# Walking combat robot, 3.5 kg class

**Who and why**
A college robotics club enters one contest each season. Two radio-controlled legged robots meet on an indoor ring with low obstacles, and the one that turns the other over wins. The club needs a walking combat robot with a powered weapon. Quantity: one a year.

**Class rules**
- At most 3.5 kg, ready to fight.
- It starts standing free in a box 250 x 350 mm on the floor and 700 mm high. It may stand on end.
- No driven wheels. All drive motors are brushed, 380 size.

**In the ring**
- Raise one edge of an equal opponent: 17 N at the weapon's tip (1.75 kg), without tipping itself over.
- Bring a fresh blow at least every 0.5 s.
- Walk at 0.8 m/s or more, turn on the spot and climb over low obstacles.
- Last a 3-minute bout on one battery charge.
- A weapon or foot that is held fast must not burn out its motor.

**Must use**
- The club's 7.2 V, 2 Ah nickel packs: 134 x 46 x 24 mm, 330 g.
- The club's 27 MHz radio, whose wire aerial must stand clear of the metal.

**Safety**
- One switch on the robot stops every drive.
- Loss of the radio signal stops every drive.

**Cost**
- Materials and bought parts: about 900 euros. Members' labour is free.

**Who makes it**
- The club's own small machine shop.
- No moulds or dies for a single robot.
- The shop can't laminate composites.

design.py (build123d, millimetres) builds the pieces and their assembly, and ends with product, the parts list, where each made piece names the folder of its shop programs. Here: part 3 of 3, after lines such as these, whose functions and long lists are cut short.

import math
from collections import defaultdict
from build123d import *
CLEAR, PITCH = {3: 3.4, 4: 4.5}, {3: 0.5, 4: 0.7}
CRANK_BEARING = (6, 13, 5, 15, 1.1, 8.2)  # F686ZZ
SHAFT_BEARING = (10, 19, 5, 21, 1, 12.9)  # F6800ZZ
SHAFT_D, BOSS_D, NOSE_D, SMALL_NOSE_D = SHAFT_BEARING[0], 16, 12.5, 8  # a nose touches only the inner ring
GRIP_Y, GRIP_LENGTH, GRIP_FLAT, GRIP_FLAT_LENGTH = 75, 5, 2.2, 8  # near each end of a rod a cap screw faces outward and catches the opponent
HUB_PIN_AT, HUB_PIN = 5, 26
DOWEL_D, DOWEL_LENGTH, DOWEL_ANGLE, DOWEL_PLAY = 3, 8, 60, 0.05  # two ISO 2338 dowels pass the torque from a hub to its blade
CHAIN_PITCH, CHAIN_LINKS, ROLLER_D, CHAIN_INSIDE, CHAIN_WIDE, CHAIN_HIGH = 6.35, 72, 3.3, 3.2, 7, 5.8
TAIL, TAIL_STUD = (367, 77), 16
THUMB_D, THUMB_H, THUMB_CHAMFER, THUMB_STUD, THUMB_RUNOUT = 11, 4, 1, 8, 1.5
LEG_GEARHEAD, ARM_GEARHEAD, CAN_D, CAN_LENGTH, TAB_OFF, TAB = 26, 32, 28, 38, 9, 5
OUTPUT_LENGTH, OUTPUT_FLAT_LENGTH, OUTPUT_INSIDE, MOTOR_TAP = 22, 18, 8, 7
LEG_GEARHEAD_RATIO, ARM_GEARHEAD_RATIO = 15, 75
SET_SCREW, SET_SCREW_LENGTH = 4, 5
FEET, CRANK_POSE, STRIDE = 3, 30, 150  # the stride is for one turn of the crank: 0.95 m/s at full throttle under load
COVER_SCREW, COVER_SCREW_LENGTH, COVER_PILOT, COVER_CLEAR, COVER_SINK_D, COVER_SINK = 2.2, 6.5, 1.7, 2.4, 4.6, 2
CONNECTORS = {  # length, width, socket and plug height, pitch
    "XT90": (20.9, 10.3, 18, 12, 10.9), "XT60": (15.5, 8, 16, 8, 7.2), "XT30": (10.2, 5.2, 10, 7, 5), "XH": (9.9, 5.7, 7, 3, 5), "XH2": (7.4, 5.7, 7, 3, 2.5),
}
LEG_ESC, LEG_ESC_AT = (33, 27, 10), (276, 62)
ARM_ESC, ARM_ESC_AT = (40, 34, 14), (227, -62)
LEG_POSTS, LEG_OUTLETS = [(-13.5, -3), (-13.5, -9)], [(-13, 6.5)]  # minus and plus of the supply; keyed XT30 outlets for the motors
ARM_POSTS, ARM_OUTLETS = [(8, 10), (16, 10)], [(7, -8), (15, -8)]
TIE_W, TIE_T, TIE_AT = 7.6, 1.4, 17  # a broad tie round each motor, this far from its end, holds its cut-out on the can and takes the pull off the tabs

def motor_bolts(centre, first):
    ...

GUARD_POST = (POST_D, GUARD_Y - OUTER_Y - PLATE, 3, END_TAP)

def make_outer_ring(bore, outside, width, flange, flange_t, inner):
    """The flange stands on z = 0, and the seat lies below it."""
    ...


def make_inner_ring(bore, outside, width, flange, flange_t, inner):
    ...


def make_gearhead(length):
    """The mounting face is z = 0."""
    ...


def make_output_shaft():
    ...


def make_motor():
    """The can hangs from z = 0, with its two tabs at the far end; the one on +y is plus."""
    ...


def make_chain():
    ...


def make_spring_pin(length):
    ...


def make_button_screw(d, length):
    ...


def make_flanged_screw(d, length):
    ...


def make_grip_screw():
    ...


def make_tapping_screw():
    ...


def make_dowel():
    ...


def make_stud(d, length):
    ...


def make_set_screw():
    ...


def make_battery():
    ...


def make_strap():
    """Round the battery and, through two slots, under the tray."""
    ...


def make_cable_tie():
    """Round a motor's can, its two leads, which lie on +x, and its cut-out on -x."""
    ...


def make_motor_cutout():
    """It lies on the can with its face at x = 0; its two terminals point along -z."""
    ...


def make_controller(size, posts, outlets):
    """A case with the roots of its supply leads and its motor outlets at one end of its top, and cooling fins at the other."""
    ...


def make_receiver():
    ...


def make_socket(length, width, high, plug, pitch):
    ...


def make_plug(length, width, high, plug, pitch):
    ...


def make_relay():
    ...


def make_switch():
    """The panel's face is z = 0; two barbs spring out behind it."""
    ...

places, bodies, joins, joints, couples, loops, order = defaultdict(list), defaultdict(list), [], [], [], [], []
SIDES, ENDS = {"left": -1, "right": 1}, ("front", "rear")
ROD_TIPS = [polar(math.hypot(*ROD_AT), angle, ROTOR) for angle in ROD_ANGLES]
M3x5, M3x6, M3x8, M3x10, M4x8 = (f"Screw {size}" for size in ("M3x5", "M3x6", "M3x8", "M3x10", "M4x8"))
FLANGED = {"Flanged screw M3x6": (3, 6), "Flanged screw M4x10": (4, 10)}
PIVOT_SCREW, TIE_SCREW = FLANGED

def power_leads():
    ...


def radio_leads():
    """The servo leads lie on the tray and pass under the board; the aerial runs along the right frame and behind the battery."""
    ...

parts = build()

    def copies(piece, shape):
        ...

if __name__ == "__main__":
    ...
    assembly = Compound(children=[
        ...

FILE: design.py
        *copies("Crank bearing ring", make_inner_ring(*CRANK_BEARING)),  # Crank bearing ring
        *copies("Shaft bearing", make_outer_ring(*SHAFT_BEARING)),  # Shaft bearing
        *copies("Shaft bearing ring", make_inner_ring(*SHAFT_BEARING)),  # Shaft bearing ring
        *copies("Leg gearhead", make_gearhead(LEG_GEARHEAD)),  # Leg gearhead
        *copies("Leg motor", make_motor()),  # Leg motor
        *copies("Leg output", make_output_shaft()),  # Leg output
        *copies("Arm gearhead", make_gearhead(ARM_GEARHEAD)),  # Arm gearhead
        *copies("Arm motor", make_motor()),  # Arm motor
        *copies("Arm output", make_output_shaft()),  # Arm output
        *copies("Chain", make_chain()),  # Chain
        *copies("Spring pin 3x16", make_spring_pin(BOSS_D)),  # Spring pin 3x16
        *copies("Spring pin 3x26", make_spring_pin(HUB_PIN)),  # Spring pin 3x26
        *copies("Screw M3x5", make_button_screw(3, 5)),  # Screw M3x5
        *copies("Screw M3x6", make_button_screw(3, 6)),  # Screw M3x6
        *copies("Screw M3x8", make_button_screw(3, 8)),  # Screw M3x8
        *copies("Screw M3x10", make_button_screw(3, 10)),  # Screw M3x10
        *copies("Screw M4x8", make_button_screw(4, 8)),  # Screw M4x8
        *copies("Flanged screw M3x6", make_flanged_screw(*FLANGED[PIVOT_SCREW])),  # Flanged screw M3x6
        *copies("Flanged screw M4x10", make_flanged_screw(*FLANGED[TIE_SCREW])),  # Flanged screw M4x10
        *copies("Cover screw", make_tapping_screw()),  # Cover screw
        *copies("Grip screw", make_grip_screw()),  # Grip screw
        *copies("Set screw", make_set_screw()),  # Set screw
        *copies("Dowel", make_dowel()),  # Dowel
        *copies("Tail stud", make_stud(3, TAIL_STUD)),  # Tail stud
        *copies("Battery", make_battery()),  # Battery
        *copies("Battery strap", make_strap()),  # Battery strap
        *copies("Motor cut-out", make_motor_cutout()),  # Motor cut-out
        *copies("Cable tie", make_cable_tie()),  # Cable tie
        *copies("Leg controller", make_controller(LEG_ESC, LEG_POSTS, LEG_OUTLETS)),  # Leg controller
        *copies("Arm controller", make_controller(ARM_ESC, ARM_POSTS, ARM_OUTLETS)),  # Arm controller
        *copies("Receiver", make_receiver()),  # Receiver
        *copies("Main switch", make_switch()),  # Main switch
        *copies("Power relay", make_relay()),  # Power relay
        *copies("XT90 socket", make_socket(*CONNECTORS["XT90"])),  # XT90 socket
        *copies("XT90 plug", make_plug(*CONNECTORS["XT90"])),  # XT90 plug
        *copies("XT60 socket", make_socket(*CONNECTORS["XT60"])),  # XT60 socket
        *copies("XT60 plug", make_plug(*CONNECTORS["XT60"])),  # XT60 plug
        *copies("XT30 socket", make_socket(*CONNECTORS["XT30"])),  # XT30 socket
        *copies("XT30 plug", make_plug(*CONNECTORS["XT30"])),  # XT30 plug
        *copies("XH socket", make_socket(*CONNECTORS["XH"])),  # XH socket
        *copies("XH plug", make_plug(*CONNECTORS["XH"])),  # XH plug
        *copies("XH2 socket", make_socket(*CONNECTORS["XH2"])),  # XH2 socket
        *copies("XH2 plug", make_plug(*CONNECTORS["XH2"])),  # XH2 plug
    ])

    ACETAL, STEEL = "acetal (POM)", "steel C45"
    AL7075, AL6061, AL5052 = "aluminium 7075-T6", "aluminium 6061-T6", "aluminium 5052-H32"
    BLACK, BLACK_PLASTIC, YELLOW, WHITE = "black anodised aluminium", "black plastic", "#c9a81e plastic", "white plastic"

    def made(name, material, finish, **more):
        return {name: {"folder": name.lower().replace(" ", "_"), "material": material, "finish": finish, **more}}

    def thread(d, start, end, male=False):
        return {"male": male, "d": d, "pitch": PITCH[d], "from": start, "to": end}

    def end_threads(d, length, size, depth):
        return [thread(size, [0, 0, 0], [0, 0, depth]), thread(size, [0, 0, length], [0, 0, length - depth])]

    def gearmotor_pieces(kind, ratio, grams):
        bought = f"gearmotor, brushed 380 motor 7.2 V 25 W with suppression capacitors, 37 mm gearhead {ratio}:1"
        taps = [thread(3, [*p, 0], [*p, -MOTOR_TAP]) for p in motor_bolts((0, 0), 0)]
        return {
            f"{kind} gearhead": {"bought": bought, "material": "aluminium", "finish": "#33373d paint", "grams": grams, "threads": taps},
            f"{kind} motor": {"bought": bought, "material": "steel", "finish": "zinc steel", "grams": 75},
            f"{kind} output": {"bought": bought, "material": "steel", "finish": "steel", "grams": 5},
        }

    def bearing_pieces(kind, bought, grams):
        return {f"{kind} bearing{ring}": {"bought": bought, "material": "steel", "finish": "steel", "grams": g} for ring, g in zip(("", " ring"), grams)}

    product = {
        "name": "Walking combat robot with a sickle rotor",
        "yearly": 1,
        "pieces": {
            **made("Rotor blade", AL7075, BLACK),
            **made("Rotor hub", AL7075, "#5f7078 anodised aluminium"),
            **made("Rotor rod", AL7075, "#b8ad88 anodised aluminium"),
            **made("Rotor shaft", AL7075, BLACK),
            **made("Sprocket", AL7075, "#4f6f7c anodised aluminium"),
            **made("Arm shaft", AL7075, "#8d9294 anodised aluminium"),
            **made("Bearing spacer", AL7075, "aluminium"),
            **made("Arm gear", AL7075, BLACK),
            **made("Arm pinion", STEEL, "blackened steel"),
            **made("Boom plate", AL7075, BLACK),
            **made("Boom standoff", AL6061, BLACK),
            **made("Boom sleeve", AL6061, BLACK),
            **made("Frame sleeve", AL6061, BLACK),
            **made("Prop disc", "PC", "clear"),
            **made("Disc spacer", ACETAL, BLACK_PLASTIC),
            **made("Chain roller", ACETAL, BLACK_PLASTIC),
            **made("Inner frame", AL7075, BLACK),
            **made("Outer frame", AL7075, BLACK),
            **made("Cross bar", AL6061, BLACK),
            **made("Floor bar", AL6061, BLACK),
            **made("Tail standoff", AL6061, BLACK),
            **made("Guard post", AL6061, BLACK, threads=end_threads(*GUARD_POST)),
            **made("Side guard", AL5052, "#2b2f31 paint"),
            **made("Edge trim", "PVC", "#d9558c plastic"),
            **made("Thumb screw", AL7075, "#d0243c anodised aluminium", threads=[thread(3, [0, 0, -THUMB_RUNOUT], [0, 0, -THUMB_STUD], True)]),
            **made("Foot", AL7075, "aluminium"),
            **made("Sole", "rubber", "black rubber"),
            **made("Rocker", ACETAL, BLACK_PLASTIC),
            **made("Knee pin", STEEL, "steel"),
            **made("Crankshaft", AL7075, "aluminium"),
            **made("Crank collar", AL7075, "aluminium"),
            **made("Eccentric", ACETAL, BLACK_PLASTIC),
            **made("Eccentric cover", ACETAL, BLACK_PLASTIC),
            **made("Crank gear", ACETAL, BLACK_PLASTIC),
            **made("Idler", ACETAL, BLACK_PLASTIC),
            **made("Leg pinion", AL7075, BLACK),
            **made("Rocker shaft", AL7075, BLACK),
            **made("Rocker spacer", ACETAL, BLACK_PLASTIC),
            **made("End spacer", ACETAL, BLACK_PLASTIC),
            **made("Tray", "PC", "#c9bd92 plastic"),
            **made("Hood", "PC", "clear"),
            **made("Hood block", AL6061, BLACK),
            **made("Power board", "FR4", "green plastic"),
            **made("Board spacer", AL6061, BLACK),
            **made("Foam pad", "foam", "black foam"),
            **made("Switch bracket", AL5052, BLACK),
            **made("Antenna post", ACETAL, BLACK_PLASTIC),
            **made("Antenna socket", "PA6", BLACK_PLASTIC),
            **made("Antenna tube", "PA6", BLACK_PLASTIC),
            **bearing_pieces("Crank", "flanged ball bearing F686ZZ 6x13x5", (2.1, 0.9)),
            **bearing_pieces("Shaft", "flanged ball bearing F6800ZZ 10x19x5", (4.2, 1.9)),
            **gearmotor_pieces("Leg", LEG_GEARHEAD_RATIO, 85),
            **gearmotor_pieces("Arm", ARM_GEARHEAD_RATIO, 105),
            "Chain": {"bought": f"roller chain ANSI 25, {CHAIN_LINKS} links with a connecting link", "material": "steel", "finish": "blackened steel", "grams": 64},
            **{f"Spring pin 3x{n}": {"bought": f"spring pin ISO 8752 3x{n}", "material": "spring steel", "finish": "blackened steel"} for n in (BOSS_D, HUB_PIN)},
            **{name: {"bought": f"ISO7380 {name.split()[1]}"} for name in (M3x5, M3x8, M4x8)},
            **{name: {"bought": f"ISO7380 {name.split()[1]}", "finish": "zinc steel"} for name in (M3x6, M3x10)},
            "Grip screw": {"bought": f"ISO4762 M3x{GRIP_LENGTH}", "finish": "zinc steel"},
            "Set screw": {"bought": f"ISO4026 M{SET_SCREW}x{SET_SCREW_LENGTH}"},
            **{name: {"bought": f"flanged button head screw ISO 7380-2 M{d}x{n}", "material": "steel", "finish": "blackened steel", "threads": [thread(d, [0, 0, 0], [0, 0, -n], True)]}
               for name, (d, n) in FLANGED.items()},
            "Cover screw": {"bought": f"TAPPING {COVER_SCREW}x{COVER_SCREW_LENGTH}"},
            "Dowel": {"bought": f"ISO2338 {DOWEL_D}x{DOWEL_LENGTH}"},
            "Tail stud": {"bought": f"ROD M3x{TAIL_STUD}"},
            "Battery": {"bought": "NiMH battery pack, 6 sub-C cells, 7.2 V 2000 mAh", "material": "steel", "finish": "#232c45 plastic", "grams": 330},
            "Battery strap": {"bought": "hook-and-loop strap 16 x 200", "material": "fabric", "finish": "black fabric", "grams": 2},
            "Motor cut-out": {"bought": "self-resetting bimetal thermal cut-out for DC motors, sleeved, 16 V 20 A, opens at 110 C, holds 7 A, trips in 4 s at 12.5 A",
                              "material": "steel", "finish": WHITE, "grams": 2},
            "Cable tie": {"bought": f"heat-stabilised cable tie {TIE_W} x 150", "material": "PA6", "finish": BLACK_PLASTIC, "grams": 1.8},
            "Leg controller": {"bought": "reversible brushed speed controller 7.2 V 30 A, XT30 motor outlet, current limit", "material": "ABS", "finish": BLACK_PLASTIC, "grams": 26},
            "Arm controller": {"bought": "reversible brushed speed controller 7.2 V 40 A, two XT30 motor outlets, current limit", "material": "ABS", "finish": BLACK_PLASTIC, "grams": 47},
            "Receiver": {"bought": "4-channel radio receiver 27 MHz, 3.5 to 8.4 V, with failsafe", "material": "ABS", "finish": "#33373d plastic", "grams": 18},
            "Main switch": {"bought": "rocker switch 12 V 6 A, cut-out 19.2 x 13", "material": "PA6", "finish": BLACK_PLASTIC, "grams": 4},

            "Power relay": {"bought": "automotive power relay for circuit boards, one make contact 70 A, coil 6 V 22 ohm (to 9 V)", "material": "PA6", "finish": BLACK_PLASTIC, "grams": 38},
            **{f"{kind} {half}": {"bought": f"{kind} connector {half} {amps} A", "material": "PA6", "finish": finish, "grams": grams}
               for kind, amps, finish, grams in (("XT90", 90, YELLOW, 7), ("XT60", 60, YELLOW, 3.5), ("XT30", 30, YELLOW, 1), ("XH", 3, WHITE, 0.3), ("XH2", 3, WHITE, 0.2)) for half in ("socket", "plug")},
        },
        # Every screw has a nylon locking patch, as liquid threadlocker would craze the polycarbonate
        "bodies": bodies,
        "joins": joins,
        "joints": joints,
        "loops": loops,
        "couples": couples,
        "drives": [
            *[{"joint": f"{name} legs", "by": parts[name]["leg motor"][::2], "rated": 0.4, "peak": 1.7, "speed": 3000} for name in SIDES],
            {"joint": "rotor", "by": parts["left"]["arm motor"][::2], "rated": 7.5, "peak": 15, "speed": 300},
        ],
        "tools": [{"on": "Rotor rod-3", "at": [ROD_TIPS[2][0], 0, ROD_TIPS[2][1]], "payload_kg": 1.75}],  # one edge of an equal opponent
        "carries": [{"on": ["Rotor rod-3"], "newtons": 17}],
        "rolls": {"along": [-1, 0, 0], "wheels": [["left disc", "Prop disc-1"], ["right disc", "Prop disc-2"]]},
        # Supply: one 7.2 V rail from the pack, 65 A for a moment with all motors stalled, by 4 mm2 leads and a 90 A XT90 to the power board, and through its 70 A relay.
        #   Stop: the main switch carries only the relay's coil, 0.33 A behind a 1 A fuse, by an XH plug and 0.34 mm2 leads. Opening it, or a broken lead, cuts every drive.
        #   Arm outlet, 25 A fuse, XT60, 2.5 mm2: a 40 A controller, limited to 25 A; an XT30 and a pair of 1.5 mm2 leads to each of the two arm motors.
        #   Left and right outlets, 20 A fuse each, XT30, 1.5 mm2: a 30 A controller, limited to 20 A; an XT30 and a pair of 1.5 mm2 leads to its leg motor,
        #   which takes 5 A walking and 20 A stalled. No limit lies above its fuse, so only a short opens one.
        #   Stall: each motor's red lead passes through the cut-out on its can, which both the current and the can heat. It opens in 4 s at 12.5 A (the rotor held)
        #   and in 2 s at 18 A (a foot held), and closes again about 6 s later; the windings reach about 140 C at most. From cold it carries 5 A for 5 minutes, and the rated 6.3 A of an arm motor for 85 s.
        #   Receiver rail, 6.8 V 0.1 A, from the board's 1.5 A slow fuse, diode and hold-up capacitor, by a servo lead to the receiver; from there a servo lead to each controller, and the aerial.
        # There are no brakes, encoders or sensors: the controllers short the motors to hold them, and stop them when the signal is lost.
        "cables": power_leads() + radio_leads(),
        "order": order,
        "show": [
            {"move": {"left legs": 720, "right legs": 720, "roll": 2 * STRIDE}, "seconds": 2, "steady": True},
            {"move": {"rotor": -240}, "seconds": 2},
            {"move": {"left legs": 360, "right legs": 360, "roll": STRIDE, "rotor": -360}, "seconds": 2},
        ],
        "spec": {
            "grams": 3430,  # an estimate, just under the class's 3.5 kg
            "volts": 7.2,
            "size": [None, 346, None],
            "loads": [{"joint": "rotor", "newton_metres": 15}, {"joint": "left legs", "newton_metres": 1.7}],
        },
    }
